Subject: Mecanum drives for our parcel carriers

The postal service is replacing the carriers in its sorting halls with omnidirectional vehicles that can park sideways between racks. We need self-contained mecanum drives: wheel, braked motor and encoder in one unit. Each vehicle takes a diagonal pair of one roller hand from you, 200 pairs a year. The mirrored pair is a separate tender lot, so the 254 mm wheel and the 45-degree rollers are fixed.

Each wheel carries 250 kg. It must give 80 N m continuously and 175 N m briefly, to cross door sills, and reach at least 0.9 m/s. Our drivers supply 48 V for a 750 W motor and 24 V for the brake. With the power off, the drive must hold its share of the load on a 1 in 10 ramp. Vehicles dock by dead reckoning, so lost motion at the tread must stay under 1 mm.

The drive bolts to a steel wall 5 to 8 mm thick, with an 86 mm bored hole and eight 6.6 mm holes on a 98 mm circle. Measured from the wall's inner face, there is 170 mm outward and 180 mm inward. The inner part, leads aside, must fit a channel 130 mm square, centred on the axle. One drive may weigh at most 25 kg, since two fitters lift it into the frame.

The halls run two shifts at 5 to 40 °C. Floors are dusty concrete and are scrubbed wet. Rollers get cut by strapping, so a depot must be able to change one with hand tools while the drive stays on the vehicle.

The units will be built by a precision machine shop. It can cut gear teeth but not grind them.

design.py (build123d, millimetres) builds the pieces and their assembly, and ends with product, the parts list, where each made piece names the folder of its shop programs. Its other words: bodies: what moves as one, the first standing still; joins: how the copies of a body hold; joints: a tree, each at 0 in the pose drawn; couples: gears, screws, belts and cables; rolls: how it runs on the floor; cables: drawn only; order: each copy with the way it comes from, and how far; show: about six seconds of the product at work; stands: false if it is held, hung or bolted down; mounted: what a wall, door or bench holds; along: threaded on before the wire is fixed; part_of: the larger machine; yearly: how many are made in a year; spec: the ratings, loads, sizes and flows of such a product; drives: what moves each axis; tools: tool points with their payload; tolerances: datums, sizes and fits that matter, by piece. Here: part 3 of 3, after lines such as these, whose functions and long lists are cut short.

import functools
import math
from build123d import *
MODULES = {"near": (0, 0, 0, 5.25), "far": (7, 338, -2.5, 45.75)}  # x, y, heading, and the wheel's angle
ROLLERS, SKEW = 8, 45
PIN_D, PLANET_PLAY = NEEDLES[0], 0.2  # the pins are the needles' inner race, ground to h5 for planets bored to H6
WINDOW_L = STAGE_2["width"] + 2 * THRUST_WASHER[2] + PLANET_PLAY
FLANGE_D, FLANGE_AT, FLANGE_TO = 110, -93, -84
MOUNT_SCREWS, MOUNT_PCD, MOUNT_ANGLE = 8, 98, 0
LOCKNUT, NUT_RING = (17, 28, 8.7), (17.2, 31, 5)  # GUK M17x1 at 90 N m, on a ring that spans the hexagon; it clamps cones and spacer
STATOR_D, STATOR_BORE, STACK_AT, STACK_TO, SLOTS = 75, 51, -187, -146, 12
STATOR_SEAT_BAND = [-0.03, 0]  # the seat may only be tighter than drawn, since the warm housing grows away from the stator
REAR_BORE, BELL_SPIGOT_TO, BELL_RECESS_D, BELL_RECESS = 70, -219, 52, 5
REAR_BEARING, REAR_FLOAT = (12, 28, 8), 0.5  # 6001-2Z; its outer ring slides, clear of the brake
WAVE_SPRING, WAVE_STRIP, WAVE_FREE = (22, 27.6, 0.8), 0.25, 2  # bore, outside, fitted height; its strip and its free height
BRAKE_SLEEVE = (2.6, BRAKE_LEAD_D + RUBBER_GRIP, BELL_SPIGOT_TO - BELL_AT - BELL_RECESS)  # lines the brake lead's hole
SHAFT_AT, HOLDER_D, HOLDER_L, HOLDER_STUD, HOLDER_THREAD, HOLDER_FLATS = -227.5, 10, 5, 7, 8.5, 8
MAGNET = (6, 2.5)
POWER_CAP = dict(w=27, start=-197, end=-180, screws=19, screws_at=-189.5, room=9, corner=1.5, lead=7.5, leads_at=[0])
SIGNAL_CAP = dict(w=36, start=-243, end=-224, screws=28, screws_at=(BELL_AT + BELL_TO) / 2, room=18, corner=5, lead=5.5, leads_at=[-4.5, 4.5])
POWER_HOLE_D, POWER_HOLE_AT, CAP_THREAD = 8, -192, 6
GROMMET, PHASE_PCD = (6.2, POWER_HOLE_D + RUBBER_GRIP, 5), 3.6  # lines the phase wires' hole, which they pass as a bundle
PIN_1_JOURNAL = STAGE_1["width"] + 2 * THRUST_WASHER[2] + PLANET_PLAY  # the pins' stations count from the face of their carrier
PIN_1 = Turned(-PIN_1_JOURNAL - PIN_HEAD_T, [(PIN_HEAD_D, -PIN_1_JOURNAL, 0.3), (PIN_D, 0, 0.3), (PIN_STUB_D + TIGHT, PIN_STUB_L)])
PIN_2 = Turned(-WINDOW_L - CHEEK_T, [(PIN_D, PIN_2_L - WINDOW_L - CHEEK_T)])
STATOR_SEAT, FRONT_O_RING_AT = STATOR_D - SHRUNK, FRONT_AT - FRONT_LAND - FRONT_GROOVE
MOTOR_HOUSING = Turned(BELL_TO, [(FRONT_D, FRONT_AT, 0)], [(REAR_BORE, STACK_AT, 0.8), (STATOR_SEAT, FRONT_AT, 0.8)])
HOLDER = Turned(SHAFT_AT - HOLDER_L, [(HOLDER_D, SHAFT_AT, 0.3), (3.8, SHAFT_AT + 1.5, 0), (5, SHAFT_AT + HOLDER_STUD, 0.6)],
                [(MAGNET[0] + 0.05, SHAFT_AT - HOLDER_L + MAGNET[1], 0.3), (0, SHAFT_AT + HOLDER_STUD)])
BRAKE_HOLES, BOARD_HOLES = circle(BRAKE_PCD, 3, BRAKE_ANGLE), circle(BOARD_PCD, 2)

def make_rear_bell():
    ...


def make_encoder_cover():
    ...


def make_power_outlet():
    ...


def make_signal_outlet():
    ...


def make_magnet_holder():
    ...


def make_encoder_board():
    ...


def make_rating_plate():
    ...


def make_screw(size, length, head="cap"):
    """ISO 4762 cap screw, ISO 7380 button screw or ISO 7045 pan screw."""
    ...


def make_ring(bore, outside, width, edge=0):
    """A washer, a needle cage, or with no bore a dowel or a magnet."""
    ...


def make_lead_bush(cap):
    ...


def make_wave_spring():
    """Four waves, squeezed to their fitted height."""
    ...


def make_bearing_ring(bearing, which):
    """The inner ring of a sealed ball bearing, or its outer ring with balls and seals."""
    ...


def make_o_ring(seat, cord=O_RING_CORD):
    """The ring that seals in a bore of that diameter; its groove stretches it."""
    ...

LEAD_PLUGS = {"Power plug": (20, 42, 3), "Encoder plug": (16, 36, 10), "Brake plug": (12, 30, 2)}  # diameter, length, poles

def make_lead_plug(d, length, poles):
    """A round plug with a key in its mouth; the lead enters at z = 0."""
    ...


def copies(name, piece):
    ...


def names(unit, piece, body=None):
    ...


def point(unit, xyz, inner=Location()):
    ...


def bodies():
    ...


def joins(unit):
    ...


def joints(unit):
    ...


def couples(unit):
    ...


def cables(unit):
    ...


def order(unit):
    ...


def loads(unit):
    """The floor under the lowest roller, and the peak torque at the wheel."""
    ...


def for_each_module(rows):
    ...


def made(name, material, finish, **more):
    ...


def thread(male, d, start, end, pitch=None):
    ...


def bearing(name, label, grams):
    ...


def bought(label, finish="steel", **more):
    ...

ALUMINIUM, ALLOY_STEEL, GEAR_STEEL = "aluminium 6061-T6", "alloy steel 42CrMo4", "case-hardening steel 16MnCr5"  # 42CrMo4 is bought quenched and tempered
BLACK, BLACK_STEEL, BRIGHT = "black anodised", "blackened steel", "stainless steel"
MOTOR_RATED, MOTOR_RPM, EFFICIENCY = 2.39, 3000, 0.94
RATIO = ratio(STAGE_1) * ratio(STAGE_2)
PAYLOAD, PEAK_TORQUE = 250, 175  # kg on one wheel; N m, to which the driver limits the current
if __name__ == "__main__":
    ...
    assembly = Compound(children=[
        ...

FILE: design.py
        *copies("Brake screw", make_screw(3, 16)),  # Brake screw
        *copies("Rear bell", make_rear_bell()),  # Rear bell
        *copies("Brake lead sleeve", make_ring(*BRAKE_SLEEVE, 0.3)),  # Brake lead sleeve
        *copies("Bell O-ring", make_o_ring(REAR_BORE)),  # Bell O-ring
        *copies("Rear bearing inner", make_bearing_ring(REAR_BEARING, "inner")),  # Rear bearing inner
        *copies("Rear bearing outer", make_bearing_ring(REAR_BEARING, "outer")),  # Rear bearing outer
        *copies("Wave spring", make_wave_spring()),  # Wave spring
        *copies("Magnet holder", make_magnet_holder()),  # Magnet holder
        *copies("Encoder magnet", make_ring(0, *MAGNET, 0.15)),  # Encoder magnet
        *copies("Encoder board", make_encoder_board()),  # Encoder board
        *copies("Board screw", make_screw(3, 6, "pan")),  # Board screw
        *copies("Encoder cover", make_encoder_cover()),  # Encoder cover
        *copies("Frame screw", make_screw(3, 10)),  # Frame screw
        *copies("Cover screw", make_screw(3, 10)),  # Cover screw
        *copies("Wire grommet", make_ring(*GROMMET, 0.3)),  # Wire grommet
        *copies("Power outlet", make_power_outlet()),  # Power outlet
        *copies("Signal outlet", make_signal_outlet()),  # Signal outlet
        *copies("Power bush", make_lead_bush(POWER_CAP)),  # Power bush
        *copies("Signal bush", make_lead_bush(SIGNAL_CAP)),  # Signal bush
        *copies("Outlet screw", make_screw(3, 12, "pan")),  # Outlet screw
        *copies("Rating plate", make_rating_plate()),  # Rating plate
        *copies("Power plug", make_lead_plug(*LEAD_PLUGS["Power plug"])),  # Power plug
        *copies("Encoder plug", make_lead_plug(*LEAD_PLUGS["Encoder plug"])),  # Encoder plug
        *copies("Brake plug", make_lead_plug(*LEAD_PLUGS["Brake plug"])),  # Brake plug
    ])

product = {
    "name": "Mecanum drive modules, 254 mm, diagonal pair",
    "yearly": 200,
    "part_of": "omnidirectional vehicle",
    "stands": False,
    "mounted": for_each_module(lambda unit: names(unit, "Reducer housing")),
    "pieces": {
        **made("Hub", ALUMINIUM, BLACK), **made("Inner plate", ALUMINIUM, BLACK), **made("Outer plate", ALUMINIUM, BLACK),
        **made("Outer disc", "stainless steel 304", BRIGHT),
        **made("Roller tread", "TPU", "#ecd000 plastic"), **made("Roller core", "free-cutting steel 11SMnPb30", "steel"),
        **made("Roller axle", "hardened shaft steel", "steel"), **made("End spacer", "stainless steel 303", BRIGHT),
        **made("Reducer housing", ALLOY_STEEL, "nickel"), **made("Input housing", ALLOY_STEEL, BLACK_STEEL), **made("Motor adapter", ALUMINIUM, BLACK),
        **made("Output carrier", ALLOY_STEEL, "steel"), **made("Output flange", ALLOY_STEEL, BLACK_STEEL), **made("Preload spacer", "steel C45", "steel"),
        **made("First carrier", ALLOY_STEEL, "steel"), **made("Clamp hub", ALLOY_STEEL, "steel"), **made("Clamp ring", ALLOY_STEEL, "steel"),
        **made("First ring", ALLOY_STEEL, "steel"), **made("Second ring", ALLOY_STEEL, "steel"),
        **made("First sun", GEAR_STEEL, "steel"), **made("First planet", GEAR_STEEL, "steel"), **made("First pin", GEAR_STEEL, "steel"),
        **made("Second sun", GEAR_STEEL, "steel"), **made("Second planet", GEAR_STEEL, "steel"), **made("Second pin", GEAR_STEEL, "steel"),
        **made("Front flange", ALUMINIUM, BLACK), **made("Motor housing", ALUMINIUM, BLACK), **made("Rear bell", ALUMINIUM, BLACK),
        **made("Motor shaft", "steel C45", "steel", threads=[thread(False, 5, (0, 0, 0), (0, 0, HOLDER_THREAD))]),
        **made("Magnet holder", "brass C360", "brass", threads=[thread(True, 5, (0, 0, HOLDER_L + 1.5), (0, 0, HOLDER.length))]),
        **made("Encoder board", "FR4", "green plastic"), **made("Encoder cover", "PA12", "black plastic"),
        **made("Power outlet", "PA12", "black plastic"), **made("Signal outlet", "PA12", "black plastic"),
        **made("Rating plate", "aluminium 5052-H32", "aluminium"),
        "Stator": bought("frameless servo motor 75 mm, 48 V 750 W, 2.39 N m at 3000 rpm", "copper", material="electrical steel M270-35A", grams=830),
        "Magnet rotor": bought("frameless servo motor 75 mm, 48 V 750 W, 2.39 N m at 3000 rpm", "dark grey paint", grams=455),
        "Brake body": bought("spring-applied holding brake 24 V 9 W, 2.5 N m", "zinc steel", grams=320, threads=[thread(False, 3, (*p, 0), (*p, CAP_THREAD + 1)) for p in BRAKE_HOLES]),
        "Brake disc": bought("spring-applied holding brake 24 V 9 W, 2.5 N m", "brown paint", grams=35),
        "Encoder magnet": bought("diametrically magnetised NdFeB disc magnet N35H (120 C), 6x2.5", "nickel", grams=0.5),
        "Roller bearing": bought("sealed drawn-cup needle roller bearing HK 1416-2RS, 14x20x16", grams=13),
        "Roller washer": bought("steel-backed PTFE thrust washer 14x26x1.5", "dark grey paint", grams=4),
        **bearing("Pilot bearing", "BEARING 688", 4), **bearing("Input bearing", "sealed ball bearing 6005-2RS, 25x47x12", 80),
        **bearing("Front bearing", "sealed ball bearing 6904-2RS, 20x37x9", 37), **bearing("Rear bearing", "shielded ball bearing 6001-2Z, 12x28x8", 21),
        "Output bearing cup": bought("taper roller bearing 32908, 40x62x15", grams=55), "Output bearing cone": bought("taper roller bearing 32908, 40x62x15", grams=110),
        "Needle cage": bought("needle roller bearing cage K 12x15x10", grams=3), "Thrust washer": bought("hardened thrust washer DIN 988 12x18x1"),
        "Wave spring": bought(f"bearing preload wave spring washer 22x28, {WAVE_FREE} high when free, 60 N at {WAVE_SPRING[2]}", material="spring steel", flexible=True),
        "Output seal": bought("radial shaft seal 60x75x8", "black rubber", material="rubber NBR", grams=20),
        "Input seal": bought("radial shaft seal 17x40x7", "black rubber", material="rubber NBR", grams=10),
        "Gear grease": bought("semi-fluid lithium EP gear grease NLGI 00", "#b8862b plastic", material="grease", grams=40), "Grease plug": bought("ISO4026 M6x6", BLACK_STEEL),
        "Housing O-ring": bought("ORING 77x2", "black rubber", material="rubber NBR"), "Bell O-ring": bought("ORING 66x2", "black rubber", material="rubber FKM"),
        "Front O-ring": bought("ORING 72x1.5", "black rubber", material="rubber FKM"),
        "Input bore circlip": bought("circlip DIN 472 47x1.75", BLACK_STEEL, material="spring steel", flexible=True),
        "Input shaft circlip": bought("circlip DIN 471 25x1.2", BLACK_STEEL, material="spring steel", flexible=True),
        "Front bore circlip": bought("circlip DIN 472 37x1.5", BLACK_STEEL, material="spring steel", flexible=True),
        "Front shaft circlip": bought("circlip DIN 471 20x1.2", BLACK_STEEL, material="spring steel", flexible=True),
        "Locknut": bought("self-locking slotted nut with nylon insert GUK M17x1", threads=[thread(False, LOCKNUT[0], (0, 0, 0), (0, 0, LOCKNUT[2]), 1)]),
        "Sun washer": bought("large washer ISO 7094 M5"), "Spring washer": bought("spring washer DIN 7980 M6", "zinc steel"),
        "Wheel dowel": bought("half-length grooved pin ISO 8745 6x12"), "Housing dowel": bought("ISO2338 3x8"),
        "Axle screw": bought("ISO4762 M6x20", "nickel"), "Inner plate screw": bought("ISO4762 M6x20", BLACK_STEEL), "Outer plate screw": bought("ISO4762 M6x25", BLACK_STEEL),
        "Hub screw": bought("ISO4762 M6x20", BLACK_STEEL), "Disc screw": bought("ISO7380 M4x8", BRIGHT), "Mounting screw": bought("ISO4762 M6x16", BLACK_STEEL),
        "Sun screw": bought("ISO7380 M5x8", BLACK_STEEL), "Housing screw": bought("ISO4762 M5x12", BLACK_STEEL), "Clamp screw": bought("ISO4762 M5x16", BLACK_STEEL),
        "Adapter screw": bought("ISO4762 M4x12", BLACK_STEEL), "Motor screw": bought("ISO4762 M5x16", BLACK_STEEL), "Brake screw": bought("ISO4762 M3x16", BLACK_STEEL),
        "Frame screw": bought("ISO4762 M3x10", BRIGHT), "Cover screw": bought("ISO4762 M3x10", BRIGHT), "Board screw": bought("ISO7045 M3x6", BRIGHT), "Outlet screw": bought("ISO7045 M3x12", BRIGHT),
        "Access plug": bought("blanking plug for a 10 mm hole", "black rubber", material="rubber EPDM"),
        "Wire grommet": bought("sleeve grommet for an 8 mm hole", "black rubber", material="silicone"),
        "Brake lead sleeve": bought("sleeve grommet for a 4 mm hole", "black rubber", material="silicone"),
        "Power bush": bought("rubber cable sleeve 7.5x9.5x4", "black rubber", material="silicone"), "Signal bush": bought("rubber cable sleeve 5.5x7.5x4", "black rubber", material="silicone"),
        "Power plug": bought("keyed cable plug, 3 poles, 40 A 250 V", "black plastic", material="PA6", grams=30),
        "Encoder plug": bought("keyed screened cable plug, 10 poles, 2 A 30 V", "black plastic", material="PA6", grams=20),
        "Brake plug": bought("keyed cable plug, 2 poles, 4 A 60 V", "black plastic", material="PA6", grams=8),
    },
    "tolerances": {"Motor housing": {"features": [{"at": [STATOR_SEAT / 2, 0, MOTOR_HOUSING.z((STACK_AT + STACK_TO) / 2)], "size": STATOR_SEAT_BAND}]},
                   "First pin": {"features": [{"at": [PIN_D / 2, 0, PIN_1.z(-PIN_1_JOURNAL / 2)], "size": "h5"}]},
                   "Second pin": {"features": [{"at": [PIN_D / 2, 0, PIN_2.z(-WINDOW_L / 2)], "size": "h5"}]}},
    "bodies": bodies(),
    "joins": for_each_module(joins),
    "joints": for_each_module(joints),
    "couples": for_each_module(couples),
    "drives": [{"joint": f"{unit} wheel", "by": names(unit, "Stator") + names(unit, "Magnet rotor"), "rated": round(MOTOR_RATED * RATIO * EFFICIENCY), "peak": PEAK_TORQUE,
                "speed": MOTOR_RPM * 6 / RATIO, "brake": True} for unit in MODULES],
    "tools": [{"on": names(unit, "Reducer housing")[0], "at": point(unit, (0, 0, FLANGE_TO)), "payload_kg": PAYLOAD} for unit in MODULES],
    # Servo drivers, battery and stop circuit stand in the vehicle; each module's three leads end in plugs.
    # 48 V, three phases from the servo driver, 19 A rated, 37 A peak: power plug, the stator's own three 2 mm2 ETFE leads in a screened sleeve, power outlet, stator.
    # 24 V, 0.4 A from the driver's brake output: brake plug, the brake's own sleeved lead of 2 x 0.5 mm2, signal outlet, rear bell, brake coil. Without it the brake holds.
    # 5 V, 0.15 A from the driver's encoder input: encoder plug, screened lead of five pairs, signal outlet, J1 of the encoder board; A, B, index and the rotor's angle from phase U return on it.
    # The vehicle's stop buttons open its safety relay, which takes the drivers' torque and the 24 V of the brakes away.
    "cables": for_each_module(cables),
    "order": for_each_module(order),
    "rolls": {"along": [0, 1, 0], "wheels": [[f"{unit} wheel", *names(unit, "Roller tread")] for unit in MODULES]},
    "show": [{"move": {"roll": 400}, "seconds": 2.2}, {"move": {"roll": 0}, "seconds": 2.2},
             {"move": {f"{unit} roller {k + 1}": 720 for unit in MODULES for k in range(ROLLERS)}, "seconds": 1.6}],
    "spec": {"grams": 22000 * len(MODULES), "volts": 48, "watts": 750 * len(MODULES),
             "mates": [[name, f"PCD {MOUNT_PCD}"] for unit in MODULES for name in names(unit, "Reducer housing")], "loads": for_each_module(loads)},
}
